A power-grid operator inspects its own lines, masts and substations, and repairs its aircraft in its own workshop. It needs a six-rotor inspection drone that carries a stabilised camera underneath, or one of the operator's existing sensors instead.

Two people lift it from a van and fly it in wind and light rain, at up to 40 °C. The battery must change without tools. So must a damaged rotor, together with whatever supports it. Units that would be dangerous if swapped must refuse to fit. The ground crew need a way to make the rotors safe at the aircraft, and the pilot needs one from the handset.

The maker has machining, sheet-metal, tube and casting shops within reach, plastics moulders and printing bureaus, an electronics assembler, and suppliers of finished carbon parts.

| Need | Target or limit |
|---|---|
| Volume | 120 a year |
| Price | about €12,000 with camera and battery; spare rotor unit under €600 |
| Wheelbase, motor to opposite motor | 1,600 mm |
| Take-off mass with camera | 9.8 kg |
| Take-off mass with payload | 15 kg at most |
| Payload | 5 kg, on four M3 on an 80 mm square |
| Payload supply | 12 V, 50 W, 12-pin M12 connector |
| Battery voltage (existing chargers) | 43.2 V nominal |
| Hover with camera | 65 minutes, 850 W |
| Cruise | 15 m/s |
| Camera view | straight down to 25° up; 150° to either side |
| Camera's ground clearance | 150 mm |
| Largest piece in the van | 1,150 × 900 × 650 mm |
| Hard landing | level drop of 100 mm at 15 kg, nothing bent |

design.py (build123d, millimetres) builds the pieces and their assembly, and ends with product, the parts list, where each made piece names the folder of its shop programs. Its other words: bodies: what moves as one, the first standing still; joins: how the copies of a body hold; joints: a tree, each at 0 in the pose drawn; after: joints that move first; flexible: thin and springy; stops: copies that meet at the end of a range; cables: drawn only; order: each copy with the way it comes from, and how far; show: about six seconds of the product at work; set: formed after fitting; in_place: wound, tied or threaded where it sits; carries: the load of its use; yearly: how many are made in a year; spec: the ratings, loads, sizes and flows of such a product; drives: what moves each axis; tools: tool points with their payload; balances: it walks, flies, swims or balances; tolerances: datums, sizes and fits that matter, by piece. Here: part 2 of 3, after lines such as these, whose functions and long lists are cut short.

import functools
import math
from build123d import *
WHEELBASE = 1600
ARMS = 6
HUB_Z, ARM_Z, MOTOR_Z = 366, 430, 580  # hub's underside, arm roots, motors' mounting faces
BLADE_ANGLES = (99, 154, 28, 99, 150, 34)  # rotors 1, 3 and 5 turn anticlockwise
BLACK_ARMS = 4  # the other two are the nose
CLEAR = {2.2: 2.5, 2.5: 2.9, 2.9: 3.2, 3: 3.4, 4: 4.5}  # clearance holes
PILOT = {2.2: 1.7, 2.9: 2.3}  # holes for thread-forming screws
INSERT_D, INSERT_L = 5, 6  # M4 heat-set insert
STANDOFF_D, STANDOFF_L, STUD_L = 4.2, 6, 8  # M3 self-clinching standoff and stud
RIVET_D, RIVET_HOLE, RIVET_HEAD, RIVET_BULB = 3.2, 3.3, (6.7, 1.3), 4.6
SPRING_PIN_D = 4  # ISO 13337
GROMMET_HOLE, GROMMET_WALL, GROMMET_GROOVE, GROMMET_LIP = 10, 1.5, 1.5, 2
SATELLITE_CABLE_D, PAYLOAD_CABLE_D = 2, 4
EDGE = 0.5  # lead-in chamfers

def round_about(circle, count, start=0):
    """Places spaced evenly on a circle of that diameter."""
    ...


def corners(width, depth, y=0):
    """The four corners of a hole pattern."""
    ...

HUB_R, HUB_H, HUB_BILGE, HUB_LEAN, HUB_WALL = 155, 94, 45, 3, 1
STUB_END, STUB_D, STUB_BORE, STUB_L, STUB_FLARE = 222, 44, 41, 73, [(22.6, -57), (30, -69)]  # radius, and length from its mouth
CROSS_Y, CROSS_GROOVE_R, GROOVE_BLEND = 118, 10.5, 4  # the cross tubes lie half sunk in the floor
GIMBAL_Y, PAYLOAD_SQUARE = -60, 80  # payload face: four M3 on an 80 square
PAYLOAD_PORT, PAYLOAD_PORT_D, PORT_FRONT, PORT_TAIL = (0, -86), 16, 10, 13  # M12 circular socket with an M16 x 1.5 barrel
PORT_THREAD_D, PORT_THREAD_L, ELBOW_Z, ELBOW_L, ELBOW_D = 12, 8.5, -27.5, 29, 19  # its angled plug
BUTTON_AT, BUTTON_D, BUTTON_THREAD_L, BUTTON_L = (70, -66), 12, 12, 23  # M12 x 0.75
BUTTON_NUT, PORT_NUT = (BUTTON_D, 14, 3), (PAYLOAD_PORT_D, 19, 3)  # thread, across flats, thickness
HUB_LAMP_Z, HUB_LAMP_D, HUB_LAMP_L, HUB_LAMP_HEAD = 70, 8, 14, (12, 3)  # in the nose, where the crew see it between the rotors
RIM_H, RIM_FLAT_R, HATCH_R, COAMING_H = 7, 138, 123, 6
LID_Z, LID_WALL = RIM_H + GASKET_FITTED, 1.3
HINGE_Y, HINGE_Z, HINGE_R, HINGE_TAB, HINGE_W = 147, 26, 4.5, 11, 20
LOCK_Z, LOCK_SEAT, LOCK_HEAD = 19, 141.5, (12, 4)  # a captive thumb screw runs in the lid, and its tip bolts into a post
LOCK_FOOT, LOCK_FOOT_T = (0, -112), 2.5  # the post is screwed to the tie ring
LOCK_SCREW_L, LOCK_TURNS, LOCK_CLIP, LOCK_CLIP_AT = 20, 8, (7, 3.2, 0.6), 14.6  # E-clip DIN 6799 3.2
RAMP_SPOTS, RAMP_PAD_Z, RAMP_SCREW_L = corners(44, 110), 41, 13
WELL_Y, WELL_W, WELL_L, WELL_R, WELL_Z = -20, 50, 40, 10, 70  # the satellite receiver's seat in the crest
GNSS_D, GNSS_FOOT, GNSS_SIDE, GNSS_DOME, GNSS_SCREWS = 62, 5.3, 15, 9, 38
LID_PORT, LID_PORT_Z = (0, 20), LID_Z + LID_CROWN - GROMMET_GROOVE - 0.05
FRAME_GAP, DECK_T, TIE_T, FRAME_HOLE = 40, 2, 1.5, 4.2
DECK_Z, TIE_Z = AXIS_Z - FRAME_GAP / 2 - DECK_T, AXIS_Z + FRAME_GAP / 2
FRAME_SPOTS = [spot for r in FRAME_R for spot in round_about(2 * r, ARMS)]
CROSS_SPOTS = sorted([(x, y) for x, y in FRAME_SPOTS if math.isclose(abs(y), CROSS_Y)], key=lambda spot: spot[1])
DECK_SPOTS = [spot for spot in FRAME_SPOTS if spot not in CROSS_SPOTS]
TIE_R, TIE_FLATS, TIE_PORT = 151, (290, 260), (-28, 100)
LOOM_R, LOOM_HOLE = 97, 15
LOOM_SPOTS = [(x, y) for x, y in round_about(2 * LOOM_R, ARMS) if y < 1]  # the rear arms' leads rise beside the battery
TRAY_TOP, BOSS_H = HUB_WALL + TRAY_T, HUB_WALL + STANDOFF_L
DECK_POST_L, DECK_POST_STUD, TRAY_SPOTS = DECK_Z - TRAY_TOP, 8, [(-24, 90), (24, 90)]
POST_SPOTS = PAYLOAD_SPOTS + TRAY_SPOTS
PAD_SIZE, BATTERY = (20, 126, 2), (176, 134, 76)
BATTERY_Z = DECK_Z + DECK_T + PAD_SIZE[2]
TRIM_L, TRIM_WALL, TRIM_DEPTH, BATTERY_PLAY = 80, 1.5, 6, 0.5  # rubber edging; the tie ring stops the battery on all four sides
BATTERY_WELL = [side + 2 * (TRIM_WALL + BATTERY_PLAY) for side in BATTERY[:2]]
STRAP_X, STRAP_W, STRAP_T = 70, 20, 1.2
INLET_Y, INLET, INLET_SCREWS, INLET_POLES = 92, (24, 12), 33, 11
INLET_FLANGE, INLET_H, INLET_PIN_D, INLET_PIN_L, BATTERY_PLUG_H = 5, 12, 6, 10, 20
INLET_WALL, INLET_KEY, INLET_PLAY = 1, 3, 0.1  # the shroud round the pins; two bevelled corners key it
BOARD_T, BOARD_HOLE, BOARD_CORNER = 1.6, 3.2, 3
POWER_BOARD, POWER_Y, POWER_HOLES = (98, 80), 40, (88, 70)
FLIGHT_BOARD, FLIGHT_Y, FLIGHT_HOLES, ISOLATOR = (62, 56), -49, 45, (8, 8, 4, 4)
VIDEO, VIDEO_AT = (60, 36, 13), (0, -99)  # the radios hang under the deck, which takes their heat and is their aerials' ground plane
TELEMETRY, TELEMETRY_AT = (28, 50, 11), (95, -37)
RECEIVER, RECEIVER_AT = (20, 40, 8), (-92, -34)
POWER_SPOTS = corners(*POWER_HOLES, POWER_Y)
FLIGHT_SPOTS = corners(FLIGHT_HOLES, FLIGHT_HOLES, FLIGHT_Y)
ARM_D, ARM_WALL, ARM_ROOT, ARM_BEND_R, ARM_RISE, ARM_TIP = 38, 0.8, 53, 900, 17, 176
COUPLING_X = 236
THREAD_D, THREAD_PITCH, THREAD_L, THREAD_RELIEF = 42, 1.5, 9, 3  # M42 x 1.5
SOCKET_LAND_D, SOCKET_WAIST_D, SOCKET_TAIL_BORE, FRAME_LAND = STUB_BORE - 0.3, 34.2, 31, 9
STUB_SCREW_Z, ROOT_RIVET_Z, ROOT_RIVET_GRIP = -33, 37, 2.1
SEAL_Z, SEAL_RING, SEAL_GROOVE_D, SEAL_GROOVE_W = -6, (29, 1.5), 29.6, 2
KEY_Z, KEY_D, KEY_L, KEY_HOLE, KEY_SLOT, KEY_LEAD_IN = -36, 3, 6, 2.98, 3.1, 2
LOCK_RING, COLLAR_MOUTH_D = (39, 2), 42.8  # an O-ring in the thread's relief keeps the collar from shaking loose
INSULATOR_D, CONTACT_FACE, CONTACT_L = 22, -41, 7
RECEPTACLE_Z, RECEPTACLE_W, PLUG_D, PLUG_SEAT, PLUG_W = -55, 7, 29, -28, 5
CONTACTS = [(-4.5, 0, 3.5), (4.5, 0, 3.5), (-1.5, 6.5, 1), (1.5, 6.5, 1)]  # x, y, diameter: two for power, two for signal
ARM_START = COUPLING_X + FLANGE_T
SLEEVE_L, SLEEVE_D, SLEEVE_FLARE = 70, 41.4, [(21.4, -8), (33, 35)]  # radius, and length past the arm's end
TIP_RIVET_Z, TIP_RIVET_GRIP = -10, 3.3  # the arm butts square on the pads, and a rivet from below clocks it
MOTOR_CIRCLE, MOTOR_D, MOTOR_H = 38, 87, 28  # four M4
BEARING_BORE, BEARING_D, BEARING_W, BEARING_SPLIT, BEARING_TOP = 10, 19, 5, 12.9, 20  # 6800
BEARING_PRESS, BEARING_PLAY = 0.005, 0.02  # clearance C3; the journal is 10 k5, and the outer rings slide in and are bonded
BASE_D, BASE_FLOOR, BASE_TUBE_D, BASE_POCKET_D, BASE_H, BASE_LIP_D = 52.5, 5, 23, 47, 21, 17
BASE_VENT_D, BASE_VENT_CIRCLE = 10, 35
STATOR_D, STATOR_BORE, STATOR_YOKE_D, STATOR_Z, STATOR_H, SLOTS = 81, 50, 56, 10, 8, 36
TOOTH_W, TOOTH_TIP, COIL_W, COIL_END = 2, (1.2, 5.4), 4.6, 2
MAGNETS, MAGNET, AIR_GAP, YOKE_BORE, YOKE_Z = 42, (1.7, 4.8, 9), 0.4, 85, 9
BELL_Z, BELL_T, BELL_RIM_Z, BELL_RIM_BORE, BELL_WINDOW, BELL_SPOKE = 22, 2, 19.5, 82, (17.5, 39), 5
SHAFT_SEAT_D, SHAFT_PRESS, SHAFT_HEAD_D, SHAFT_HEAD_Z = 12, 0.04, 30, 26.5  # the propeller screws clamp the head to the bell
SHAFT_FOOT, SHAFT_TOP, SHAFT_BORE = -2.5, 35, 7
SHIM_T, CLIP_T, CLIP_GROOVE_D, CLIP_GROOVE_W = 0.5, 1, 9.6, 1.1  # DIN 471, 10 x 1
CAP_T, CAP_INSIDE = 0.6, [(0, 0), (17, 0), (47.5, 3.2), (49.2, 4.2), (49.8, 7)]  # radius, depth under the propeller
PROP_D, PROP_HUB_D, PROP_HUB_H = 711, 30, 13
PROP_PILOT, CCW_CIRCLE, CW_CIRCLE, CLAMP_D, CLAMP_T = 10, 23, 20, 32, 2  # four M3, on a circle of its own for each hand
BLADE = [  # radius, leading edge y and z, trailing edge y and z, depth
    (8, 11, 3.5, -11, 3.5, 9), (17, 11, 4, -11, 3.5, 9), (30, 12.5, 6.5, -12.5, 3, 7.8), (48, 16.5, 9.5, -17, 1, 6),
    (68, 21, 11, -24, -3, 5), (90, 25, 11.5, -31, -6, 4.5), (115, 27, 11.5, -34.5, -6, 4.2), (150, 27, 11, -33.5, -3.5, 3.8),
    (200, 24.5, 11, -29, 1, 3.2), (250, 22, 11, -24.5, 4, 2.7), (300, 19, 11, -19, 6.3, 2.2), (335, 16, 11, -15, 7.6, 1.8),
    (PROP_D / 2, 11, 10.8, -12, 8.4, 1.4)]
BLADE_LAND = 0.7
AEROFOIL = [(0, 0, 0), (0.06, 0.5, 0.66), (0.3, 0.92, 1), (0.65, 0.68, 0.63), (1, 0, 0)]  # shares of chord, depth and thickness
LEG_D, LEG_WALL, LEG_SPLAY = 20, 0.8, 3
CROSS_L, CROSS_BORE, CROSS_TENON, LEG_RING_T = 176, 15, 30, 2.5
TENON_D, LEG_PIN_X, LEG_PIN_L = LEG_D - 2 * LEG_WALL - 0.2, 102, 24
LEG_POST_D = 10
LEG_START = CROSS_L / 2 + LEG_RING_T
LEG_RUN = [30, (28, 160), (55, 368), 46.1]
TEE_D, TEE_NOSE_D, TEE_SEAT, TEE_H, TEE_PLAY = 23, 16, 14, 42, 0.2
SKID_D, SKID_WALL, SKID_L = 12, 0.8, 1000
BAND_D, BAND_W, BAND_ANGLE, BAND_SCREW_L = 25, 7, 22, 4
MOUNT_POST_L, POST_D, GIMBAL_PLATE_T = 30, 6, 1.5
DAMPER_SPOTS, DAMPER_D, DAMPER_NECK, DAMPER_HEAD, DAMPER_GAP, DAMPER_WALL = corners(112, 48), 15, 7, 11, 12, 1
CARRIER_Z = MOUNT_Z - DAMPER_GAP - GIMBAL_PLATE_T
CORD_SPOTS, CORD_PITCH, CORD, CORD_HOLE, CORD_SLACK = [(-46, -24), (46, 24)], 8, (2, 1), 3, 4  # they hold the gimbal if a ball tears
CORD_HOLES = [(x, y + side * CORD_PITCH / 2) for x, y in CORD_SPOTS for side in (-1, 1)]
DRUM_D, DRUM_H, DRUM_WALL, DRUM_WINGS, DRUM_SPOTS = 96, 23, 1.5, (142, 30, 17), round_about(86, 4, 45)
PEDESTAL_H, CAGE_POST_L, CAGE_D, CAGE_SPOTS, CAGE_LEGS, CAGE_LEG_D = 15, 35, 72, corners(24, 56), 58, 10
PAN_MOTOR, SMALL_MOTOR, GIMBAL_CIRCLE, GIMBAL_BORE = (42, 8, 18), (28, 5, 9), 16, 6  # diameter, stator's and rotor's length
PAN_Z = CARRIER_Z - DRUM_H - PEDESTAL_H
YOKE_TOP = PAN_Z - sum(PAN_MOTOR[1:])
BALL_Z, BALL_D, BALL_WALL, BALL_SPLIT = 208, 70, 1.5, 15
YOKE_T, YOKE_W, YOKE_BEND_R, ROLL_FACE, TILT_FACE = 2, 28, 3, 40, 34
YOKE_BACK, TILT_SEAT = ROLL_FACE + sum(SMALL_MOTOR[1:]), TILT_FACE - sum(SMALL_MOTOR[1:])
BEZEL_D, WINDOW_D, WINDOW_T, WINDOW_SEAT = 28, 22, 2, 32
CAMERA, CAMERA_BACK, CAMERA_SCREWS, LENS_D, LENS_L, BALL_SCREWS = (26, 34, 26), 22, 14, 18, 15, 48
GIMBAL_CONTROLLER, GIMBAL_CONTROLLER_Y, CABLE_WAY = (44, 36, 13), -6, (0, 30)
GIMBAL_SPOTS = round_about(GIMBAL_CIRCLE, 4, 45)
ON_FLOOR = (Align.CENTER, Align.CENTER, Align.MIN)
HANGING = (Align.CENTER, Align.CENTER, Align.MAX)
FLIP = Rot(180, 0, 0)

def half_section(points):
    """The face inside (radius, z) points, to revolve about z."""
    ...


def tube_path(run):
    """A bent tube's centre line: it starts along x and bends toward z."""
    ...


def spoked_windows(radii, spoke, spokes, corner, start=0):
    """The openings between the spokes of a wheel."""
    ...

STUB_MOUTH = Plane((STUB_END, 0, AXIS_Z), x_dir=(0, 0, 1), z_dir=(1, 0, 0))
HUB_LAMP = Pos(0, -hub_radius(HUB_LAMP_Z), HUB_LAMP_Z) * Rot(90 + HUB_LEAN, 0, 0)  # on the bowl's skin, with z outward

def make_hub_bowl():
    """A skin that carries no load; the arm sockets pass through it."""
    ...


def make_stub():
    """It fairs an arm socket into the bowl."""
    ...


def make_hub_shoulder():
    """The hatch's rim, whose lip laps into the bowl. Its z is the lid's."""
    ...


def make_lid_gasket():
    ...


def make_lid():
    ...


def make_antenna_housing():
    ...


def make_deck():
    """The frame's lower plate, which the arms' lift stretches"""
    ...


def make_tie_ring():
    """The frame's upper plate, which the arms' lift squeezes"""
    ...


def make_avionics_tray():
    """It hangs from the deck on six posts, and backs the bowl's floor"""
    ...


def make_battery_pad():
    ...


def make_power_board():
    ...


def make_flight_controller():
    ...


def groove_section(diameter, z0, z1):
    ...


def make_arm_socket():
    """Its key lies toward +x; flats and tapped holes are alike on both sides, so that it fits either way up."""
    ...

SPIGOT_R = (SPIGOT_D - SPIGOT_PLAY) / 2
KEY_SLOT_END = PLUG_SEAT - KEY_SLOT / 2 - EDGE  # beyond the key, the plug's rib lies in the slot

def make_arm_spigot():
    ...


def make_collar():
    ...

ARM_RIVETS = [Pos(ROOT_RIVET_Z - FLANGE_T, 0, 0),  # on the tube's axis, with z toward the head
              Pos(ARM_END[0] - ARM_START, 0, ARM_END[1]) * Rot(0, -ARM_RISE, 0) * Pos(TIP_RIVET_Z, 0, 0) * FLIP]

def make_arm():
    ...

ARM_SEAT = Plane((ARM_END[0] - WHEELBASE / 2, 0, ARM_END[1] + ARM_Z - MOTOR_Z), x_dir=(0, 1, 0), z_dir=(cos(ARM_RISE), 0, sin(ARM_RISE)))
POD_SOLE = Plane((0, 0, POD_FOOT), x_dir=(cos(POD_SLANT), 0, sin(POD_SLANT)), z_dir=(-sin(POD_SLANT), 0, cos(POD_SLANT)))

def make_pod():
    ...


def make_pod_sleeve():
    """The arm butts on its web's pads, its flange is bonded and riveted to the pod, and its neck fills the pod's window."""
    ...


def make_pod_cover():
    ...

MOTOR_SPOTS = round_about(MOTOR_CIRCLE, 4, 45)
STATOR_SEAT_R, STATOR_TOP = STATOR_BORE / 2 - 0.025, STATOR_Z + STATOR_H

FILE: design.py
BEARING_SEAT_R, JOURNAL_R = (BEARING_D + BEARING_PLAY) / 2, (BEARING_BORE + BEARING_PRESS) / 2
BASE_FOOT = [(BASE_D / 2 - EDGE, 0), (BASE_D / 2, EDGE), (BASE_D / 2, STATOR_Z)]
BASE_HEAD = [(STATOR_SEAT_R, STATOR_Z), (STATOR_SEAT_R, STATOR_TOP - EDGE), (STATOR_SEAT_R - EDGE, STATOR_TOP),
             (BASE_TUBE_D / 2, STATOR_TOP), (BASE_TUBE_D / 2, BASE_H - EDGE), (BASE_TUBE_D / 2 - EDGE, BASE_H)]
BASE_BORE = [(BEARING_SEAT_R + 0.3, 0), (BEARING_SEAT_R, 0.6), (BEARING_SEAT_R, BEARING_TOP), (BASE_LIP_D / 2, BEARING_TOP), (BASE_LIP_D / 2, BASE_H)]


def make_motor_base():
    with BuildPart() as base:
        revolve(half_section(BASE_FOOT + BASE_HEAD + BASE_BORE[::-1]), Axis.Z)
        with BuildSketch(Plane.XY.offset(BASE_FLOOR)):
            Circle(BASE_POCKET_D / 2)
            Circle(BASE_TUBE_D / 2, mode=Mode.SUBTRACT)
        extrude(amount=BASE_H, mode=Mode.SUBTRACT)
        with Locations(*MOTOR_SPOTS):
            Hole(4 / 2)
        with Locations(*round_about(BASE_VENT_CIRCLE, 4)):
            Hole(BASE_VENT_D / 2)
    return base.part


def ring(outside, bore, length, lead_in=0):
    with BuildPart() as part:
        Cylinder(outside / 2, length, align=ON_FLOOR)
        Hole(bore / 2)
        if lead_in:
            chamfer(part.edges().filter_by(GeomType.CIRCLE).group_by(SortBy.RADIUS)[-1], lead_in)
    return part.part


SPACER = (BEARING_D - 0.1, BASE_LIP_D, BEARING_TOP - 2 * BEARING_W, 0.3)  # outside, bore, length, chamfer
INNER_SPACER = (BEARING_SPLIT - 0.3, BEARING_BORE + 0.2, *SPACER[2:])


def make_bearing_spacer():
    return ring(*SPACER)


def make_inner_spacer():
    """It backs the upper inner ring while the shaft is pressed in, so that no force passes the balls."""
    return ring(*INNER_SPACER)


BELL_SPIGOT_R = YOKE_BORE / 2 - 0.03
BELL_UNDER = [(BELL_SPIGOT_R - EDGE, BELL_RIM_Z), (BELL_SPIGOT_R, BELL_RIM_Z + EDGE), (BELL_SPIGOT_R, BELL_Z), (MOTOR_D / 2, BELL_Z)]
BELL_OVER = [(MOTOR_D / 2, BELL_Z + BELL_T - EDGE), (MOTOR_D / 2 - EDGE, BELL_Z + BELL_T), (PROP_HUB_D / 2, BELL_Z + BELL_T),
             (PROP_HUB_D / 2, SHAFT_HEAD_Z - 0.3), (PROP_HUB_D / 2 - 0.3, SHAFT_HEAD_Z)]
BELL_MOUTH = [(SHAFT_SEAT_D / 2 + 0.3, SHAFT_HEAD_Z), (SHAFT_SEAT_D / 2, SHAFT_HEAD_Z - 0.3)]
BELL_RECESS = [(BELL_RIM_BORE / 2, BELL_RIM_Z), (BELL_RIM_BORE / 2, BELL_Z), (SHAFT_SEAT_D / 2, BELL_Z)]
CCW_SPOTS, CW_SPOTS = round_about(CCW_CIRCLE, 4, 45), round_about(CW_CIRCLE, 4)
PROP_SPOTS = CCW_SPOTS + CW_SPOTS  # shaft, rain cap and clamp serve both hands; bell and propeller only one
BELL_SPOKES = 6


def bell_windows():
    return spoked_windows(BELL_WINDOW, BELL_SPOKE, BELL_SPOKES, 4.5)


def motor_bell(spots):
    """It is tapped for one hand of propeller only."""
    with BuildPart() as bell:
        revolve(half_section(BELL_UNDER + BELL_OVER + BELL_MOUTH + BELL_RECESS[::-1]), Axis.Z)
        extrude(bell_windows(), MOTOR_H, dir=(0, 0, 1), mode=Mode.SUBTRACT)
        with Locations(*spots):
            Hole(3 / 2)
    return bell.part


def make_motor_bell_ccw():
    return motor_bell(CCW_SPOTS)


def make_motor_bell_cw():
    return motor_bell(CW_SPOTS)


SHAFT_SEAT_R, SHAFT_PILOT_R = (SHAFT_SEAT_D + SHAFT_PRESS) / 2, PROP_PILOT / 2 - 0.01
SHAFT_LOWER = [(JOURNAL_R - 0.3, SHAFT_FOOT), (JOURNAL_R, SHAFT_FOOT + 0.4), (JOURNAL_R, BEARING_TOP), (SHAFT_SEAT_R - 0.3, BEARING_TOP),
               (SHAFT_SEAT_R, BEARING_TOP + 0.8), (SHAFT_SEAT_R, SHAFT_HEAD_Z), (SHAFT_HEAD_D / 2, SHAFT_HEAD_Z), (SHAFT_HEAD_D / 2, MOTOR_H - 0.3), (SHAFT_HEAD_D / 2 - 0.3, MOTOR_H)]
SHAFT_UPPER = [(SHAFT_PILOT_R + EDGE, MOTOR_H), (SHAFT_PILOT_R + EDGE, MOTOR_H - 0.3), (SHAFT_PILOT_R, MOTOR_H - 0.3), (SHAFT_PILOT_R, SHAFT_TOP - EDGE), (SHAFT_PILOT_R - EDGE, SHAFT_TOP)]
CLIP_GROOVE = (CLIP_GROOVE_D, -SHIM_T - CLIP_T, -SHIM_T - CLIP_T + CLIP_GROOVE_W)


def make_motor_shaft():
    with BuildPart() as shaft:
        revolve(half_section([(0, SHAFT_FOOT), *SHAFT_LOWER, *SHAFT_UPPER, (0, SHAFT_TOP)]), Axis.Z)
        revolve(groove_section(*CLIP_GROOVE), Axis.Z, mode=Mode.SUBTRACT)
        Hole(SHAFT_BORE / 2)
        with Locations(*PROP_SPOTS):
            Hole(CLEAR[3] / 2)
    return shaft.part


CAP_BORE = PROP_PILOT + 0.1


def make_rain_cap():
    """It turns with the bell and overhangs the pod. Built rim upward, as it is spun."""
    with BuildPart() as cap:
        with BuildSketch(Plane.XZ):
            Polygon(*[(-r, z) for r, z in CAP_INSIDE[:0:-1]], *CAP_INSIDE[1:], align=None)
            offset(amount=CAP_T)
            Polygon(*CAP_INSIDE, (0, CAP_INSIDE[-1][1]), align=None, mode=Mode.SUBTRACT)
            with Locations((CAP_BORE / 2, CAP_INSIDE[-1][1])):
                Rectangle(MOTOR_D, MOTOR_H, align=(Align.MIN, Align.MAX), mode=Mode.INTERSECT)
        revolve()
        with Locations(*PROP_SPOTS):
            Hole(CLEAR[3] / 2)
    return cap.part


def make_propeller_clamp():
    """It also shuts the hollow shaft against rain."""
    with BuildPart() as clamp:
        Cylinder(CLAMP_D / 2, CLAMP_T, align=ON_FLOOR)
        with Locations(*PROP_SPOTS):
            Hole(CLEAR[3] / 2)
    return clamp.part


# ================================================================ landing gear
TENON_END = CROSS_L / 2 + CROSS_TENON
TENON = [(TENON_D / 2 - EDGE, TENON_END), (TENON_D / 2, TENON_END - 1), (TENON_D / 2, CROSS_L / 2), (LEG_D / 2, CROSS_L / 2)]


def make_cross_tube():
    """Along z; the hub lies toward +x, and the legs' pins lean with the legs."""
    with BuildPart() as tube:
        revolve(half_section([(0, TENON_END), *TENON, *[(r, -z) for r, z in TENON[::-1]], (0, -TENON_END)]), Axis.Z)
        Hole(CROSS_BORE / 2)
        with Locations(*[Pos(0, 0, x) * Rot(0, 90, 0) for x, _ in CROSS_SPOTS[:2]]):
            Hole(FRAME_HOLE / 2)
        with Locations(*[Rot(0, 0, LEG_SPLAY) * Pos(0, 0, side * LEG_PIN_X) * Rot(0, 90, 0) for side in (-1, 1)]):
            Hole(SPRING_PIN_D / 2)
    return tube.part


def make_leg_post():
    """It saddles the cross tube, whose axis is x, and stands under an arm socket"""
    with BuildPart() as post:
        Cylinder(LEG_POST_D / 2, DECK_Z, align=ON_FLOOR)
        Cylinder(LEG_D / 2, LEG_D, rotation=(0, 90, 0), mode=Mode.SUBTRACT)
        Hole(FRAME_HOLE / 2, DECK_Z)
    return post.part


def make_leg():
    with BuildPart() as leg:
        with BuildSketch(Plane.YZ):
            Circle(LEG_D / 2)
            Circle(LEG_D / 2 - LEG_WALL, mode=Mode.SUBTRACT)
        sweep(path=Wire(tube_path(LEG_RUN)))
        with Locations((LEG_PIN_X - LEG_START, 0)):
            Hole(SPRING_PIN_D / 2, LEG_D)
    return leg.part


LEG_RING = (LEG_D + 1, TENON_D + 0.3, LEG_RING_T, 0.3)
LEG_BAND = (BAND_D, LEG_D + 0.2, BAND_W, 1)


def make_leg_ring():
    return ring(*LEG_RING)


def make_leg_band():
    with BuildPart() as band:
        add(ring(*LEG_BAND))
        with Locations(Plane.YZ), Locations((0, BAND_W / 2)):
            Hole(3 / 2)
    return band.part


TEE_OUTSIDE = [(TEE_NOSE_D / 2, 0), (TEE_NOSE_D / 2, TEE_SEAT - 6), (TEE_D / 2, TEE_SEAT - 1), (TEE_D / 2, TEE_H - EDGE), (TEE_D / 2 - EDGE, TEE_H)]
TEE_BORE = [((LEG_D + TEE_PLAY) / 2 + 0.3, TEE_H), ((LEG_D + TEE_PLAY) / 2, TEE_H - EDGE), ((LEG_D + TEE_PLAY) / 2, TEE_SEAT), (TEE_NOSE_D / 2, TEE_SEAT)]


def make_skid_tee():
    with BuildPart() as tee:
        with BuildSketch(Plane.XZ):
            with BuildLine():
                CenterArc((0, 0), TEE_NOSE_D / 2, -90, 90)
                Polyline(*TEE_OUTSIDE, *TEE_BORE, (TEE_NOSE_D / 2, TEE_SEAT - 2), (0, TEE_SEAT - 2), (0, -TEE_NOSE_D / 2))
            make_face()
        revolve()
        with Locations(Rot(90 - LEG_SPLAY, 0, 0)):
            Hole((SKID_D + TEE_PLAY) / 2)
    return tee.part


def make_skid():
    return ring(SKID_D, SKID_D - 2 * SKID_WALL, SKID_L)


# ================================================================ gimbal
def damper_ears():
    with BuildSketch() as ears:
        with Locations(*[(0, y) for _, y in DAMPER_SPOTS[::2]]):
            SlotCenterToCenter(2 * DAMPER_SPOTS[1][0], DAMPER_D + 1)
    return ears.sketch


def make_mount_plate():
    with BuildPart() as plate:
        with BuildSketch():
            RectangleRounded(PAYLOAD_SQUARE + 12, PAYLOAD_SQUARE + 12, 6)
            add(damper_ears())
            RectangleRounded(PAYLOAD_SQUARE - 16, PAYLOAD_SQUARE - 6, 10, mode=Mode.SUBTRACT)
        extrude(amount=GIMBAL_PLATE_T)
        with Locations(*CORD_HOLES):
            Hole(CORD_HOLE / 2)
        with Locations(*corners(PAYLOAD_SQUARE, PAYLOAD_SQUARE)):
            Hole(CLEAR[3] / 2)
        with Locations(*DAMPER_SPOTS):
            Hole(DAMPER_NECK / 2)
    return plate.part


def make_carrier_plate():
    with BuildPart() as plate:
        with BuildSketch():
            Circle(DRUM_D / 2 + 1)
            RectangleRounded(*DRUM_WINGS[:2], 5)
            add(damper_ears())
        extrude(amount=GIMBAL_PLATE_T)
        with Locations(*DRUM_SPOTS):
            Hole(CLEAR[2.9] / 2)
        with Locations(*DAMPER_SPOTS):
            Hole(DAMPER_NECK / 2)
        with Locations(*CORD_HOLES):
            Hole(CORD_HOLE / 2)
        with Locations(CABLE_WAY):
            Hole(GROMMET_HOLE / 2)
    return plate.part


def make_gimbal_drum():
    """The gimbal controller's case; its rim lies on z = 0."""
    with BuildPart() as drum:
        for inset, mode in ((0, Mode.ADD), (DRUM_WALL, Mode.SUBTRACT)):
            Cylinder(DRUM_D / 2 - inset, DRUM_H - inset, align=HANGING, mode=mode)
            Cylinder(PAN_MOTOR[0] / 2 - inset, DRUM_H + PEDESTAL_H - YOKE_T * bool(inset), align=HANGING, mode=mode)
            with BuildSketch():
                RectangleRounded(DRUM_WINGS[0] - 2 * inset, DRUM_WINGS[1] - 2 * inset, 5 - inset)
            extrude(amount=inset - DRUM_WINGS[2], mode=mode)
        with Locations(*DRUM_SPOTS):
            Cylinder(4, DRUM_H, align=HANGING)
            Hole(PILOT[2.9] / 2, 10)
        with Locations(*[(x, y, -DRUM_H - CAGE_POST_L) for x, y in round_about(CAGE_LEGS, 2)]):
            Cylinder(CAGE_LEG_D / 2, CAGE_POST_L, align=ON_FLOOR)
            Hole(PILOT[2.9] / 2, 10)
        with Locations(*CAGE_SPOTS):
            Hole(CLEAR[3] / 2)
        with Locations(*GIMBAL_SPOTS):
            Hole(CLEAR[2.5] / 2)
        Hole(GIMBAL_BORE / 2)
    return drum.part


def make_cage_ring():
    """It guards the pan motor and leaves a narrow gap round its rotor."""
    with BuildPart() as plate:
        Cylinder(CAGE_D / 2, GIMBAL_PLATE_T, align=ON_FLOOR)
        Hole(PAN_MOTOR[0] / 2 + 1)
        with Locations(*CAGE_SPOTS, *round_about(CAGE_LEGS, 2)):
            Hole(CLEAR[3] / 2)
    return plate.part


def motor_face():
    """The holes at either end of a gimbal motor."""
    with BuildSketch() as holes:
        Circle(GIMBAL_BORE / 2)
        with Locations(*GIMBAL_SPOTS):
            Circle(CLEAR[2.5] / 2)
    return holes.sketch


def yoke(reach, rise):
    """An angle between two motors: one on the z axis, the other that high on the upright, whose inner face is at x = reach."""
    with BuildPart() as angle:
        with BuildSketch(Plane.XZ) as side:
            Polygon((0, 0), (reach + YOKE_T, 0), (reach + YOKE_T, rise), (reach, rise), (reach, YOKE_T), (0, YOKE_T), align=None)
            fillet(side.vertices().sort_by_distance((reach, YOKE_T))[0], YOKE_BEND_R)
            fillet(side.vertices().sort_by_distance((reach + YOKE_T, 0))[0], YOKE_BEND_R + YOKE_T)
        extrude(amount=YOKE_W / 2, both=True)
        for end in (Plane.XY, Plane((reach, 0, rise), x_dir=(0, 1, 0), z_dir=(1, 0, 0))):
            with Locations(end):
                Cylinder(YOKE_W / 2, YOKE_T, align=ON_FLOOR)
            extrude(end * motor_face(), YOKE_T, mode=Mode.SUBTRACT)
    return angle.part


PAN_YOKE, ROLL_YOKE = (YOKE_BACK, YOKE_TOP - BALL_Z), (TILT_FACE, ROLL_FACE)


def make_pan_yoke():
    return yoke(*PAN_YOKE)


def make_roll_yoke():
    return yoke(*ROLL_YOKE)


BALL_SPOTS = round_about(BALL_SCREWS, 2, 90)
CAMERA_SPOTS = round_about(CAMERA_SCREWS, 2, 90)


def make_camera_shell():
    """Round the ball's centre; the lens looks along -y, and the tilt motor lies sunk in the -x side."""
    pocket = SMALL_MOTOR[0] / 2 + 0.7
    with BuildPart() as hollow:
        Sphere(BALL_D / 2 - BALL_WALL, rotation=(0, 90, 45))
        with Locations(Plane.YZ.offset(YOKE_T - TILT_SEAT)):
            Cylinder(pocket + BALL_WALL, BALL_D, align=HANGING, mode=Mode.SUBTRACT)
        with Locations(Plane.YZ), Locations(*BALL_SPOTS):
            Cylinder(2.8, BALL_D, mode=Mode.SUBTRACT)
        with Locations((0, CAMERA_BACK, 0)):
            Box(9, BALL_D, CAMERA_SCREWS + 9, align=(Align.CENTER, Align.MIN, Align.CENTER), mode=Mode.SUBTRACT)
        with Locations(Plane.XZ.offset(WINDOW_SEAT - BALL_WALL)):
            Cylinder(BEZEL_D / 2, BALL_D, align=ON_FLOOR, mode=Mode.SUBTRACT)
    with BuildPart() as shell:
        Sphere(BALL_D / 2, rotation=(0, 90, 45))
        with Locations(Plane.XZ):
            Cylinder(BEZEL_D / 2, BALL_D / 2 + EDGE, align=ON_FLOOR)
        add(hollow.part, mode=Mode.SUBTRACT)
        split(bisect_by=Plane.YZ.offset(BALL_SPLIT), keep=Keep.BOTTOM)
        with Locations(Plane.XZ.offset(WINDOW_SEAT)):
            Cylinder(WINDOW_D / 2 + 0.3, 10, align=ON_FLOOR, mode=Mode.SUBTRACT)
            Hole(LENS_D / 2, 5)
        with Locations(Plane.YZ.offset(-TILT_SEAT)):
            Cylinder(pocket, BALL_D, align=HANGING, mode=Mode.SUBTRACT)
        extrude(Plane.YZ.offset(-TILT_SEAT) * motor_face(), YOKE_T, mode=Mode.SUBTRACT)
        with Locations(Plane.YZ.offset(BALL_SPLIT)), Locations(*BALL_SPOTS):
            Hole(PILOT[2.2] / 2, 7)
        with Locations(Plane.XZ.offset(-CAMERA_BACK - YOKE_T)), Locations(*CAMERA_SPOTS):
            Hole(CLEAR[2.5] / 2, YOKE_T)
            Cylinder(2.8, BALL_D, align=HANGING, mode=Mode.SUBTRACT)
    return shell.part


def make_camera_cap():
    with BuildPart() as hollow:
        Sphere(BALL_D / 2 - BALL_WALL, rotation=(0, 90, 45))
        with Locations(Plane.YZ), Locations(*BALL_SPOTS):
            Cylinder(3.8, BALL_D, mode=Mode.SUBTRACT)
    with BuildPart() as cap:
        Sphere(BALL_D / 2, rotation=(0, 90, 45))
        with Locations(Plane.YZ):
            Cylinder(SMALL_MOTOR[0] / 2, BALL_D / 2 + EDGE, align=ON_FLOOR)
        add(hollow.part, mode=Mode.SUBTRACT)
        split(bisect_by=Plane.YZ.offset(BALL_SPLIT))
        with Locations(Plane.YZ.offset(BALL_SPLIT + BALL_WALL)), Locations(*BALL_SPOTS):
            Hole(CLEAR[2.2] / 2)
            Cylinder(2.5, BALL_D, align=ON_FLOOR, mode=Mode.SUBTRACT)
    return cap.part


# ================================================================ bought parts
def make_screw(head, d, length):
    """ISO 4762 cap, ISO 7380 button or ISO 10642 countersunk head, or a pan-head screw for plastics."""
    tip = 0.8 * d if head == "pan" else 0.12 * d
    shank = [(0, -length), (d / 2 - min(tip, 0.4 * d), -length), (d / 2, tip - length)]
    crown = {"cap": [(d / 2, 0), (0.75 * d + 0.5, 0), (0.75 * d + 0.5, 0.9 * d), (0.67 * d + 0.5, d)],
             "button": [(d / 2, 0), (0.95 * d, 0), (0.95 * d, 0.08 * d), (0.86 * d, 0.22 * d), (0.39 * d, 0.55 * d)],
             "countersunk": [(d / 2, -0.62 * d), (1.12 * d, 0)],
             "pan": [(d / 2, 0), (0.95 * d, 0), (0.95 * d, 0.48 * d), (0.62 * d, 0.83 * d)]}[head]
    with BuildPart() as screw:
        revolve(half_section(shank + crown + [(0, crown[-1][1])]), Axis.Z)
        with BuildSketch(Plane.XY.offset(crown[-1][1])):
            RegularPolygon((0.4 if head == "cap" else 0.31) * d, 6, major_radius=False)
        extrude(amount=-0.4 * d, mode=Mode.SUBTRACT)
    return screw.part


def round_unit(*points):
    with BuildPart() as unit:
        revolve(half_section(points), Axis.Z)
    return unit.part


def make_dowel(d, length):
    return round_unit((0, 0), (0.4 * d, 0), (d / 2, 0.1 * d), (d / 2, length - 0.1 * d), (0.4 * d, length), (0, length))


def make_disc(d, thickness):
    return round_unit((0, 0), (d / 2, 0), (d / 2, thickness), (0, thickness))


def blade_section(radius, lead_y, lead_z, trail_y, trail_z, depth):
    over = [Vector(radius, lead_y + (trail_y - lead_y) * chord, lead_z + (trail_z - lead_z) * chord + BLADE_LAND / 2 + rise * (depth - BLADE_LAND)) for chord, rise, _ in AEROFOIL]
    under = [spot - (0, 0, BLADE_LAND + share * (depth - BLADE_LAND)) for spot, (_, _, share) in zip(over, AEROFOIL)]
    knots = [math.sqrt(chord + 0.01) for chord, _, _ in AEROFOIL]
    back, face = (Edge.make_spline(points, parameters=knots) for points in (over, under))
    return Face(Wire([back, Edge.make_line(back @ 1, face @ 1), face, Edge.make_line(face @ 0, back @ 0)]))


@functools.cache
def bare_propeller():
    """It turns anticlockwise; its hub is not yet drilled for the screws."""
    with BuildPart() as blade:
        loft([blade_section(*row) for row in BLADE])
    with BuildPart() as propeller:
        Cylinder(PROP_HUB_D / 2, PROP_HUB_H, align=ON_FLOOR, rotation=(0, 0, 90))
        with PolarLocations(0, 2):
            add(blade.part)
        Hole(PROP_PILOT / 2)
    return propeller.part


def make_propeller_ccw():
    with BuildPart() as propeller:
        add(bare_propeller())
        with Locations(*CCW_SPOTS):
            Hole(CLEAR[3] / 2)
    return propeller.part


def make_propeller_cw():
    with BuildPart() as propeller:
        mirror(bare_propeller(), Plane.XZ)
        with Locations(*CW_SPOTS):
            Hole(CLEAR[3] / 2)
    return propeller.part


def make_skid_plug():
    shank, head = SKID_D / 2 - SKID_WALL - 0.4, SKID_D / 2 + 0.8
    barbs = [spot for z in (-9, -6, -3) for spot in ((shank, z - 2), (shank + 0.7, z), (shank, z))]
    return round_unit((0, -12), (shank - 1, -12), *barbs, (shank, 0), (head, 0), (head, 4), (head - 2, 6), (0, 6))


def make_camera():
    with BuildPart() as camera:
        with Locations((0, CAMERA_BACK - CAMERA[1] / 2, 0)):
            Box(*CAMERA)
        with Locations(Plane.XZ.offset(CAMERA[1] - CAMERA_BACK)):
            Cylinder(LENS_D / 2, LENS_L, align=ON_FLOOR)
        with Locations(Plane.XZ.offset(-CAMERA_BACK)), Locations(*CAMERA_SPOTS):
            Hole(2.5 / 2, 4)
    return camera.part


def make_spring_pin(length):
    with BuildPart() as pin:
        Cylinder(SPRING_PIN_D / 2, length)
        chamfer(pin.edges().filter_by(GeomType.CIRCLE), 0.75, 0.25)
        Hole(SPRING_PIN_D / 2 - 0.5)
        Box(0.48, SPRING_PIN_D, length, align=(Align.CENTER, Align.MAX, Align.CENTER), mode=Mode.SUBTRACT)
    return pin.part


def make_insert():
    return round_unit((2, 0), (2, -INSERT_L), (INSERT_D / 2, -INSERT_L), (INSERT_D / 2, 0))


def make_rivet(grip):
    """A blind rivet as set, with its mandrel in one solid"""
    body, head, crown, tail = RIVET_D / 2, RIVET_HEAD[0] / 2, RIVET_HEAD[1], -grip - RIVET_D
    return round_unit((0, tail), (body, tail), (RIVET_BULB / 2, -grip - 1.6), (RIVET_BULB / 2, -grip - 0.6), (body, -grip), (body, 0),
                      (head, 0), (head, 0.4), (head - 1.2, crown - 0.2), (1, crown), (1, 0.4), (0, 0.4))

def make_thumb_screw():
    (head, high), (_, groove, width) = (LOCK_HEAD[0] / 2, LOCK_HEAD[1]), LOCK_CLIP
    return round_unit((0, -LOCK_SCREW_L), (1.3, -LOCK_SCREW_L), (2, 0.7 - LOCK_SCREW_L), (2, -LOCK_CLIP_AT), (groove / 2, -LOCK_CLIP_AT),
                      (groove / 2, width + 0.05 - LOCK_CLIP_AT), (2, width + 0.05 - LOCK_CLIP_AT), (2, 0),
                      (head - EDGE, 0), (head, EDGE), (head, high - EDGE), (head - EDGE, high), (0, high))


def make_e_clip(outside, groove, thickness):
    with BuildPart() as clip:
        with BuildSketch():
            Circle(outside / 2)
            Circle(groove / 2, mode=Mode.SUBTRACT)
            Rectangle(0.84 * groove, outside, align=(Align.CENTER, Align.MIN), mode=Mode.SUBTRACT)
        extrude(amount=thickness)
    return clip.part


def make_stud_post(diameter, length, depth, stud):
    """A post with an M3 stud below and an M3 hole above."""
    return round_unit((0, -stud), (1.5, -stud), (1.5, 0), (diameter / 2, 0), (diameter / 2, length), (1.5, length), (1.5, length - depth), (0, length - depth))


def make_edge_trim():
    """A channel along y, on a sheet that lies on z = 0 toward +x."""
    with BuildPart() as trim:
        with BuildSketch(Plane.XZ):
            with Locations((TRIM_DEPTH / 2 - TRIM_WALL, TIE_T / 2)):
                RectangleRounded(TRIM_DEPTH, TIE_T + 2 * TRIM_WALL, 1)
            Rectangle(TRIM_DEPTH, TIE_T, align=Align.MIN, mode=Mode.SUBTRACT)
        extrude(amount=TRIM_L / 2, both=True)
    return trim.part


def make_bearing_outer():
    split, seal, rim = BEARING_SPLIT / 2 + 0.05, 8, BEARING_D / 2
    return round_unit((split, 0.3), (seal, 0.3), (seal, 0), (rim, 0), (rim, BEARING_W), (seal, BEARING_W), (seal, BEARING_W - 0.3), (split, BEARING_W - 0.3))


def make_circlip():
    with BuildPart() as clip:
        with BuildSketch():
            with Locations((0, 0.35)):
                Circle(CLIP_GROOVE_D / 2 + 1.45)
            with Locations((-2.7, -6), (2.7, -6)):
                Circle(1.5)
                Circle(0.75, mode=Mode.SUBTRACT)
            Circle(CLIP_GROOVE_D / 2, mode=Mode.SUBTRACT)
            Rectangle(2.6, CLIP_GROOVE_D, align=(Align.CENTER, Align.MAX), mode=Mode.SUBTRACT)
        extrude(amount=CLIP_T)
    return clip.part


def make_o_ring(bore, cord):
    with BuildPart() as seal:
        Torus((bore + cord) / 2, cord / 2)
    return seal.part


def make_stator_stack():
    with BuildPart() as stack:
        with BuildSketch(Plane.XY.offset(STATOR_Z)):
            Circle(STATOR_YOKE_D / 2)
            with PolarLocations(STATOR_D / 2 - 0.1, SLOTS):
                Rectangle((STATOR_D - STATOR_BORE) / 2, TOOTH_W, align=(Align.MAX, Align.CENTER))
                Rectangle(*TOOTH_TIP, align=(Align.MAX, Align.CENTER))
            Circle(STATOR_BORE / 2, mode=Mode.SUBTRACT)
        extrude(amount=STATOR_H)
    return stack.part


def make_stator_winding():
    inner, outer = STATOR_YOKE_D / 2 + 0.3, STATOR_D / 2 - TOOTH_TIP[0] - 0.4
    with BuildPart() as winding:
        with Locations((0, 0, STATOR_Z + STATOR_H / 2)), PolarLocations((inner + outer) / 2, SLOTS):
            Box(outer - inner, COIL_W, STATOR_H + 2 * COIL_END)
            Box(outer - inner, TOOTH_W, STATOR_H, mode=Mode.SUBTRACT)
        with Locations((0, 0, STATOR_Z - COIL_END - 0.6)):  # the links from coil to coil
            add(ring(STATOR_YOKE_D + 6, STATOR_YOKE_D + 2, 1))
    return winding.part


def make_magnet_ring():
    with BuildPart() as rotor:
        with Locations((0, 0, YOKE_Z)):
            add(ring(MOTOR_D, YOKE_BORE, BELL_Z - YOKE_Z))
        with Locations((0, 0, STATOR_Z + STATOR_H / 2)), PolarLocations(STATOR_D / 2 + AIR_GAP + MAGNET[0] / 2, MAGNETS):
            Box(*MAGNET)
    return rotor.part


def make_arm_receptacle():
    """A screw from the key's side holds and clocks it."""
    with BuildPart() as receptacle:
        with Locations((0, 0, RECEPTACLE_Z)):
            Cylinder(SOCKET_TAIL_BORE / 2 - 0.05, RECEPTACLE_W)
            Cylinder(INSULATOR_D / 2, CONTACT_FACE - RECEPTACLE_Z, align=ON_FLOOR)
        with Locations(Plane.YZ.offset(SOCKET_TAIL_BORE / 2)), Locations((0, RECEPTACLE_Z)):
            Hole(3 / 2, 6)
        for x, y, d in CONTACTS:
            with Locations((x, y, CONTACT_FACE)):
                Hole(d / 2, CONTACT_L + 1)
    return receptacle.part


def make_arm_plug():
    """Its pins end 2 inside the spigot's nose."""
    with BuildPart() as plug:
        with Locations((0, 0, PLUG_SEAT)):
            Cylinder(PLUG_D / 2 - 0.05, PLUG_W, align=HANGING)
            Cylinder(INSULATOR_D / 2, PLUG_SEAT - CONTACT_FACE - EDGE, align=HANGING)
        with Locations((0, 0, KEY_SLOT_END)):  # key rib
            Box(SPIGOT_R - 0.3, KEY_D, KEY_SLOT_END - PLUG_SEAT + PLUG_W, align=(Align.MIN, Align.CENTER, Align.MAX))
        for x, y, d in CONTACTS:
            with Locations((x, y, CONTACT_FACE + 1)):
                Cylinder(d / 2, CONTACT_L + 1, align=HANGING)
    return plug.part


def make_module(size, aerial=0):
    """A cased unit on z = 0; its aerial stands upright at the +y end."""
    with BuildPart() as module:
        Box(*size, align=ON_FLOOR)
        fillet(module.edges().filter_by(Axis.Z), 3)
        if aerial:
            with Locations((0, size[1] / 2 - 6, size[2])):
                Cylinder(3, aerial, align=ON_FLOOR)
    return module.part


def make_satellite_receiver():
    rim, eaves = GNSS_D / 2, GNSS_FOOT + GNSS_SIDE
    with BuildPart() as receiver:
        with BuildSketch(Plane.XZ) as section:
            with BuildLine():
                side = Polyline((0, eaves + GNSS_DOME), (0, GNSS_FOOT), (rim, GNSS_FOOT), (rim - 1, eaves))
                TangentArc(side @ 0, side @ 1, tangent=(1, 0))
            make_face()
            fillet(section.vertices().sort_by(Axis.X)[-2:], 3)
        revolve()
        with BuildSketch():
            RectangleRounded(WELL_W - 1, WELL_L - 1, WELL_R)
        extrude(amount=GNSS_FOOT)
        with Locations(*round_about(GNSS_SCREWS, 2)):
            Hole(3 / 2, 6)
    return receiver.part


def make_battery():
    with BuildPart() as battery:
        Box(*BATTERY, align=ON_FLOOR)
        fillet(battery.edges(), 4)
    return battery.part


def make_strap():
    """A loop round deck, pad and battery; z = 0 is the deck's underside."""
    with BuildPart() as strap:
        with BuildSketch(Plane.YZ) as loop:
            Rectangle(BATTERY[1], BATTERY_Z + BATTERY[2] - DECK_Z, align=(Align.CENTER, Align.MIN))
            inside = fillet(loop.vertices().group_by(Axis.Y)[-1], 4)
            offset(amount=STRAP_T)
            add(inside, mode=Mode.SUBTRACT)
        extrude(amount=STRAP_W / 2, both=True)
    return strap.part


def inlet_mouth(play=0):
    """The inside of the inlet's shroud, which takes the plug one way round only."""
    with BuildSketch() as mouth:
        Rectangle(*[side - 2 * (INLET_WALL + play) for side in INLET])
        chamfer(mouth.vertices().group_by(Axis.X)[-1], INLET_KEY)
    return mouth.sketch


def make_battery_inlet():
    """The aircraft's half, with the pins. Its flange lies under z = 0."""
    with BuildPart() as inlet:
        with BuildSketch():
            SlotCenterToCenter(INLET_SCREWS, INLET[1] + 3)
        extrude(amount=-INLET_FLANGE)
        with BuildSketch():
            RectangleRounded(*INLET, 1)
            add(inlet_mouth(), mode=Mode.SUBTRACT)
        extrude(amount=INLET_H)
        with Locations(*round_about(INLET_SCREWS, 2)):
            Hole(3 / 2)
        with Locations(*round_about(INLET_POLES, 2)):
            Cylinder(INLET_PIN_D / 2, INLET_PIN_L, align=ON_FLOOR)
    return inlet.part


def make_battery_plug():
    """The pack's half, which is always live, with the sockets sunk in its nose. Its leads leave toward +x."""
    with BuildPart() as plug:
        with BuildSketch(Plane.XY.offset(INLET_H)):
            RectangleRounded(*INLET, 1)
        extrude(amount=BATTERY_PLUG_H)
        extrude(inlet_mouth(INLET_PLAY), INLET_H)
        chamfer(plug.edges().group_by(Axis.Z)[0], EDGE)
        with Locations(*round_about(INLET_POLES, 2)):
            Cylinder(INLET_PIN_D / 2, INLET_H, align=ON_FLOOR, mode=Mode.SUBTRACT)
    return plug.part


def make_panel_nut(d, across_flats, thickness):
    with BuildPart() as nut:
        with BuildSketch():
            RegularPolygon(across_flats / 2, 6, major_radius=False)
            Circle(d / 2, mode=Mode.SUBTRACT)
        extrude(amount=thickness)
    return nut.part


def make_safety_button():
    return round_unit((0, -1.8), (4.5, -1.8), (4.5, -1.5), (6.2, -1.5), (7, -0.7), (7, 0), (BUTTON_D / 2, 0), (BUTTON_D / 2, BUTTON_THREAD_L),
                      (5, BUTTON_THREAD_L), (5, BUTTON_L - 5), (2.8, BUTTON_L - 5), (2.8, BUTTON_L), (0, BUTTON_L))


def make_hub_lamp():
    """Its head lies on the bowl's skin at z = 0."""
    shank, (head, high) = HUB_LAMP_D / 2, (HUB_LAMP_HEAD[0] / 2, HUB_LAMP_HEAD[1])
    return round_unit((0, -HUB_LAMP_L), (shank, -HUB_LAMP_L), (shank, 0), (head, 0), (head, 1), (head - 2, high), (0, high))


def make_payload_socket():
    barrel, mouth, floor = PAYLOAD_PORT_D / 2, PORT_THREAD_D / 2, PORT_THREAD_L - PORT_FRONT + 0.5
    return round_unit((0, floor), (mouth, floor), (mouth, -PORT_FRONT), (barrel, -PORT_FRONT), (barrel, 0), (10, 0), (10, 3), (barrel, 3),
                      (barrel, PORT_TAIL - 4), (3.4, PORT_TAIL - 4), (3.4, PORT_TAIL), (0, PORT_TAIL))


def make_payload_plug():
    """As it sits in its socket; the cable leaves toward +y."""
    with BuildPart() as plug:
        with Locations((0, 0, -PORT_FRONT)):
            Cylinder(PORT_THREAD_D / 2, PORT_THREAD_L, align=ON_FLOOR)
            Cylinder(10, 5.5, align=HANGING)
            Cylinder(ELBOW_D / 2, ELBOW_D / 2 - ELBOW_Z - PORT_FRONT, align=HANGING)
        with Locations(Pos(0, 0, ELBOW_Z) * Rot(-90, 0, 0)):
            Cylinder(ELBOW_D / 2 - EDGE, ELBOW_L, align=ON_FLOOR)
    return plug.part


def make_grommet(cable_d=0, hole=GROMMET_HOLE, sheet=GROMMET_GROOVE):
    """Open, or with a skin that is pierced and grips the cable."""
    neck, low, high = hole / 2, -GROMMET_LIP, sheet + GROMMET_LIP
    bore, lip = neck - GROMMET_WALL, neck + GROMMET_LIP
    mouth = [(cable_d / 2, high), (cable_d / 2, high - 0.8), (bore, high - 0.8)] if cable_d else [(bore, high)]
    return round_unit((bore, low), (lip, low), (lip, 0), (neck, 0), (neck, sheet), (lip, sheet), (lip, high), *mouth)


def make_gimbal_cord():
    """A loop through both plates; it hangs slack on the mount plate, whose top is z = 0."""
    (width, thickness), drop = CORD, DAMPER_GAP + 2 * GIMBAL_PLATE_T + CORD_SLACK
    with BuildPart() as cord:
        with BuildSketch(Plane.YZ), Locations((0, -drop / 2)):
            RectangleRounded(CORD_PITCH + thickness, drop + 2 * thickness, 0.8 + thickness)
            RectangleRounded(CORD_PITCH - thickness, drop, 0.8, mode=Mode.SUBTRACT)
        extrude(amount=width / 2, both=True)
    return cord.part


def make_damping_ball():
    neck, head, low, high = DAMPER_NECK / 2, DAMPER_HEAD / 2, -GIMBAL_PLATE_T, DAMPER_GAP + GIMBAL_PLATE_T
    with BuildPart() as ball:
        with BuildSketch(Plane.XZ):
            with BuildLine():
                ThreePointArc((head, 0), (DAMPER_D / 2, DAMPER_GAP / 2), (head, DAMPER_GAP))
                Polyline((head, DAMPER_GAP), (neck, DAMPER_GAP), (neck, high), (head, high), (neck + 0.5, high + 2), (2, high + 2),
                         (2, low - 2), (neck + 0.5, low - 2), (head, low), (neck, low), (neck, 0), (head, 0))
            make_face()
            with Locations((0, DAMPER_GAP / 2)):
                Ellipse(DAMPER_D / 2 - DAMPER_WALL, DAMPER_GAP / 2 - DAMPER_WALL, mode=Mode.SUBTRACT)
        revolve()
    return ball.part


def make_gimbal_stator(diameter, length, _):
    with BuildPart() as stator:
        Cylinder(diameter / 2, length - 0.3, align=ON_FLOOR)
        chamfer(stator.edges().filter_by(GeomType.CIRCLE), EDGE)
        Cylinder(GIMBAL_BORE - 0.5, length + 6, align=ON_FLOOR)
        Hole(GIMBAL_BORE / 2 - 1)
        with Locations(*GIMBAL_SPOTS):
            Hole(2.5 / 2, 4)
    return stator.part


def make_gimbal_rotor(diameter, start, length):
    with BuildPart() as rotor:
        with Locations((0, 0, start)):
            Cylinder(diameter / 2, length, align=ON_FLOOR)
        chamfer(rotor.edges().filter_by(GeomType.CIRCLE), EDGE)
        Cylinder(GIMBAL_BORE - 0.47, start + 6, align=ON_FLOOR, mode=Mode.SUBTRACT)
        Hole(GIMBAL_BORE / 2 - 1)
        with Locations(*[(x, y, start + length) for x, y in GIMBAL_SPOTS]):
            Hole(2.5 / 2, 4)
    return rotor.part


# ================================================================ where the copies stand
HUB, RIM, GIMBAL, BALL = Pos(0, 0, HUB_Z), Pos(0, 0, HUB_Z + HUB_H), Pos(0, GIMBAL_Y, 0), Pos(0, GIMBAL_Y, BALL_Z)
SPOKES = [Rot(0, 0, 360 * k / ARMS) for k in range(ARMS)]
COUPLINGS = [spoke * Pos(COUPLING_X, 0, ARM_Z) * Rot(0, 90, 0) for spoke in SPOKES]
# The key lies to the left for one spin and to the right for the other: a wrong arm stops on it, short of thread and contacts
KEYED = [coupling * Rot(0, 0, 90 + 180 * k) for k, coupling in enumerate(COUPLINGS)]
LOCK = RIM * Pos(0, -LOCK_SEAT, LOCK_Z) * Rot(90, 0, 0)
TRIMS = [HUB * Rot(0, 0, 90 * k) * Pos(BATTERY_WELL[k % 2] / 2, 0, TIE_Z) for k in range(4)]
PODS = [spoke * Pos(WHEELBASE / 2, 0, MOTOR_Z) for spoke in SPOKES]
SOLES = [pod * POD_SOLE.location for pod in PODS]
ROTORS = [Pos(pod.position) * Rot(0, 0, angle) for pod, angle in zip(PODS, BLADE_ANGLES)]
PROP_Z, FLIGHT_Z = MOTOR_H + CAP_T, BOSS_H + ISOLATOR[1]
BEARING_PLACES = [Pos(0, 0, BEARING_TOP - BEARING_W), Pos()]
HOOPS = [Rot(0, 0, turn) * Pos(0, -CROSS_Y, HUB_Z) for turn in (0, 180)]
LEG_SIDES = [hoop * Rot(-LEG_SPLAY, 0, 0) * Rot(0, 0, turn) * FLIP for hoop in HOOPS for turn in (0, 180)]
LEGS = [side * Pos(LEG_START, 0, 0) for side in LEG_SIDES]
PAN = GIMBAL * Pos(0, 0, PAN_Z) * FLIP
ROLL = BALL * Plane((0, YOKE_BACK, 0), x_dir=(-1, 0, 0), z_dir=(0, -1, 0)).location
TILT = BALL * Plane.YZ.offset(-TILT_FACE).location
CAGE_Z = CARRIER_Z - DRUM_H - CAGE_POST_L


def point(place, *xyz):
    return (place * Pos(*xyz)).position


def way(place, *xyz):
    return point(place, *xyz) - place.position


def level(place, spots, z):
    return [place * Pos(x, y, z) for x, y in spots]


def tee_place(leg):
    foot = tube_path(LEG_RUN)[-1]
    up, centre = way(leg, -(foot % 1)), point(leg, foot @ 1 + (foot % 1) * TEE_SEAT)
    return Plane(centre, x_dir=Vector(0, centre.Y, 0).cross(up), z_dir=up).location


def band_place(leg):
    bow, share = tube_path(LEG_RUN)[-2], BAND_ANGLE / LEG_RUN[-2][0]
    return leg * Plane(bow @ share, x_dir=bow @ share - bow.arc_center, z_dir=bow % share).offset(-BAND_W / 2).location


TEES, BANDS = [tee_place(leg) for leg in LEGS], [band_place(leg) for leg in LEGS[2:]]
BAND_SCREWS = [band * Pos(0, 0, BAND_W / 2) * Rot(0, side, 0) * Pos(0, 0, LEG_D / 2 + BAND_SCREW_L) for band in BANDS for side in (90, -90)]
SKIDS = [Pos(tee.position.X, 0, tee.position.Z) * Rot(90, 0, 0) for tee in TEES[:2]]

if __name__ == "__main__":
    def copies(piece, places, own=Pos()):
        return [place * own * piece for place in places]

    def each(places, own_places):
        return [place * own for place in places for own in own_places]

    m3x6, m25x5, pan_head = make_screw("button", 3, 6), make_screw("button", 2.5, 5), make_screw("pan", 2.9, 9.5)
    m3x5, m4x6 = make_screw("button", 3, 5), make_screw("button", 4, 6)
    cover, motor_l = make_pod_cover(), sum(SMALL_MOTOR[1:])
    assembly = Compound(children=[
        HUB * make_hub_bowl(),  # Hub bowl-1
        *copies(make_stub(), each([HUB], SPOKES), STUB_MOUTH.location),  # Stub
        RIM * make_hub_shoulder(),  # Hub shoulder-1
        HUB * Pos(*LOCK_FOOT, TIE_Z + TIE_T + LOCK_FOOT_T) * m3x6,  # Shoulder screw-1
        RIM * Pos(0, 0, RIM_H) * make_lid_gasket(),  # Lid gasket-1
        RIM * make_lid(),  # Lid-1
        RIM * Pos(*LID_PORT, LID_PORT_Z) * make_grommet(SATELLITE_CABLE_D),  # Lid grommet-1
        RIM * make_antenna_housing(),  # Antenna housing-1
        *copies(make_screw("pan", 2.9, RAMP_SCREW_L), level(RIM, RAMP_SPOTS, RAMP_PAD_Z), FLIP),  # Housing screw
        RIM * Pos(0, WELL_Y, WELL_Z) * make_satellite_receiver(),  # Satellite receiver-1
        *copies(m3x6, level(RIM * Pos(0, WELL_Y), round_about(GNSS_SCREWS, 2), WELL_Z - LID_WALL), FLIP),  # Receiver screw
        RIM * Pos(0, HINGE_Y, HINGE_Z) * Rot(0, 90, 0) * make_spring_pin(HINGE_W),  # Hinge pin-1
        LOCK * make_insert(),  # Lid insert-1
        LOCK * make_thumb_screw(),  # Lid screw-1
        LOCK * Pos(0, 0, -LOCK_CLIP_AT) * make_e_clip(*LOCK_CLIP),  # Lid clip-1
        HUB * Pos(0, 0, HUB_WALL) * make_avionics_tray(),  # Avionics tray-1
        *copies(ring(STANDOFF_D, 3, STANDOFF_L), level(HUB, FLIGHT_SPOTS + POWER_SPOTS, HUB_WALL)),  # Standoff
        HUB * Pos(0, POWER_Y, BOSS_H) * make_power_board(),  # Power board-1
        *copies(m3x6, level(HUB, POWER_SPOTS, BOSS_H + BOARD_T)),  # Power board screw
        *copies(make_stud_post(*ISOLATOR), level(HUB, FLIGHT_SPOTS, BOSS_H)),  # Isolator
        HUB * Pos(0, FLIGHT_Y, FLIGHT_Z) * make_flight_controller(),  # Flight controller-1
        *copies(m3x5, level(HUB, FLIGHT_SPOTS, FLIGHT_Z + BOARD_T)),  # Isolator screw
        HUB * Pos(*VIDEO_AT, DECK_Z) * FLIP * make_module(VIDEO, 12),  # Video transmitter-1
        HUB * Pos(*TELEMETRY_AT, DECK_Z) * FLIP * make_module(TELEMETRY, 25),  # Telemetry radio-1
        HUB * Pos(*RECEIVER_AT, DECK_Z) * FLIP * make_module(RECEIVER, 28),  # Command receiver-1
        HUB * HUB_LAMP * make_hub_lamp(),  # Hub lamp-1
        HUB * Pos(BUTTON_AT) * make_safety_button(),  # Safety button-1
        HUB * Pos(*PAYLOAD_PORT, TRAY_TOP) * make_payload_socket(),  # Payload socket-1
        HUB * Pos(*PAYLOAD_PORT, TRAY_TOP) * make_payload_plug(),  # Payload plug-1
        HUB * Pos(*BUTTON_AT, HUB_WALL) * make_panel_nut(*BUTTON_NUT),  # Button nut-1
        HUB * Pos(PAYLOAD_PORT) * FLIP * make_panel_nut(*PORT_NUT),  # Socket nut-1
        *copies(make_stud_post(POST_D, DECK_POST_L, STUD_L, DECK_POST_STUD), level(HUB, POST_SPOTS, TRAY_TOP)),  # Deck post
        *copies(make_panel_nut(3, 5.5, 2.4), level(HUB, TRAY_SPOTS, 0), FLIP),  # Tray nut
        HUB * Pos(0, 0, DECK_Z) * make_deck(),  # Deck-1
        *copies(make_disc(3, STUD_L), level(HUB, POST_SPOTS, DECK_Z + DECK_T), FLIP),  # Deck stud
        *copies(make_grommet(hole=LOOM_HOLE, sheet=DECK_T), level(HUB, LOOM_SPOTS, DECK_Z)),  # Deck grommet
        *copies(m4x6, level(HUB, DECK_SPOTS, DECK_Z), FLIP),  # Deck screw
        HUB * Pos(0, 0, TIE_Z) * make_tie_ring(),  # Tie ring-1
        *copies(m4x6, level(HUB, FRAME_SPOTS, TIE_Z + TIE_T)),  # Tie screw
        HUB * Pos(*TIE_PORT, TIE_Z) * make_grommet(SATELLITE_CABLE_D),  # Tie grommet-1
        *copies(make_edge_trim(), TRIMS),  # Edge trim
        HUB * Pos(0, INLET_Y, TIE_Z) * make_battery_inlet(),  # Battery inlet-1
        *copies(m3x6, level(HUB * Pos(0, INLET_Y), round_about(INLET_SCREWS, 2), TIE_Z + TIE_T)),  # Inlet screw
        HUB * Pos(0, INLET_Y, TIE_Z) * make_battery_plug(),  # Battery plug-1
        *copies(make_battery_pad(), level(HUB, round_about(2 * STRAP_X, 2), DECK_Z + DECK_T)),  # Battery pad
        HUB * Pos(0, 0, BATTERY_Z) * make_battery(),  # Battery-1
        *copies(make_strap(), level(HUB, round_about(2 * STRAP_X, 2), DECK_Z)),  # Battery strap

        *copies(make_arm_socket(), KEYED),  # Arm socket
        *copies(make_dowel(KEY_D, KEY_L), KEYED, Pos(SOCKET_LAND_D / 2 - 0.1, 0, KEY_Z) * Rot(0, -90, 0)),  # Key pin
        *copies(m3x5, SPOKES, Pos(COUPLING_X + STUB_SCREW_Z, 0, ARM_Z + STUB_D / 2 + 0.25)),  # Stub screw
        *copies(make_arm_receptacle(), KEYED),  # Arm receptacle
        *copies(m3x6, KEYED, Pos(SOCKET_WAIST_D / 2, 0, RECEPTACLE_Z) * Rot(0, 90, 0)),  # Receptacle screw
        *copies(make_arm_plug(), KEYED),  # Arm plug
        *copies(make_arm_spigot(), KEYED),  # Arm spigot
        *copies(make_o_ring(*SEAL_RING), COUPLINGS, Pos(0, 0, SEAL_Z)),  # O-ring
        *copies(make_o_ring(*LOCK_RING), COUPLINGS, Pos(0, 0, -THREAD_L - THREAD_RELIEF / 2)),  # Collar O-ring
        *copies(make_collar(), COUPLINGS),  # Collar
        *copies(make_arm(), SPOKES, Pos(ARM_START, 0, ARM_Z)),  # Arm
        *copies(make_rivet(ROOT_RIVET_GRIP), SPOKES, Pos(ARM_START, 0, ARM_Z) * ARM_RIVETS[0] * Pos(0, 0, ARM_D / 2)),  # Root rivet
        *copies(make_rivet(TIP_RIVET_GRIP), SPOKES, Pos(ARM_START, 0, ARM_Z) * ARM_RIVETS[1] * Pos(0, 0, SLEEVE_FLARE[0][0])),  # Sleeve rivet
        *copies(make_pod_sleeve(), PODS[:BLACK_ARMS], ARM_SEAT.location),  # Pod sleeve
        *copies(make_pod_sleeve(), PODS[BLACK_ARMS:], ARM_SEAT.location),  # Nose pod sleeve
        *copies(make_pod(), PODS[:BLACK_ARMS]),  # Pod
        *copies(make_pod(), PODS[BLACK_ARMS:]),  # Nose pod
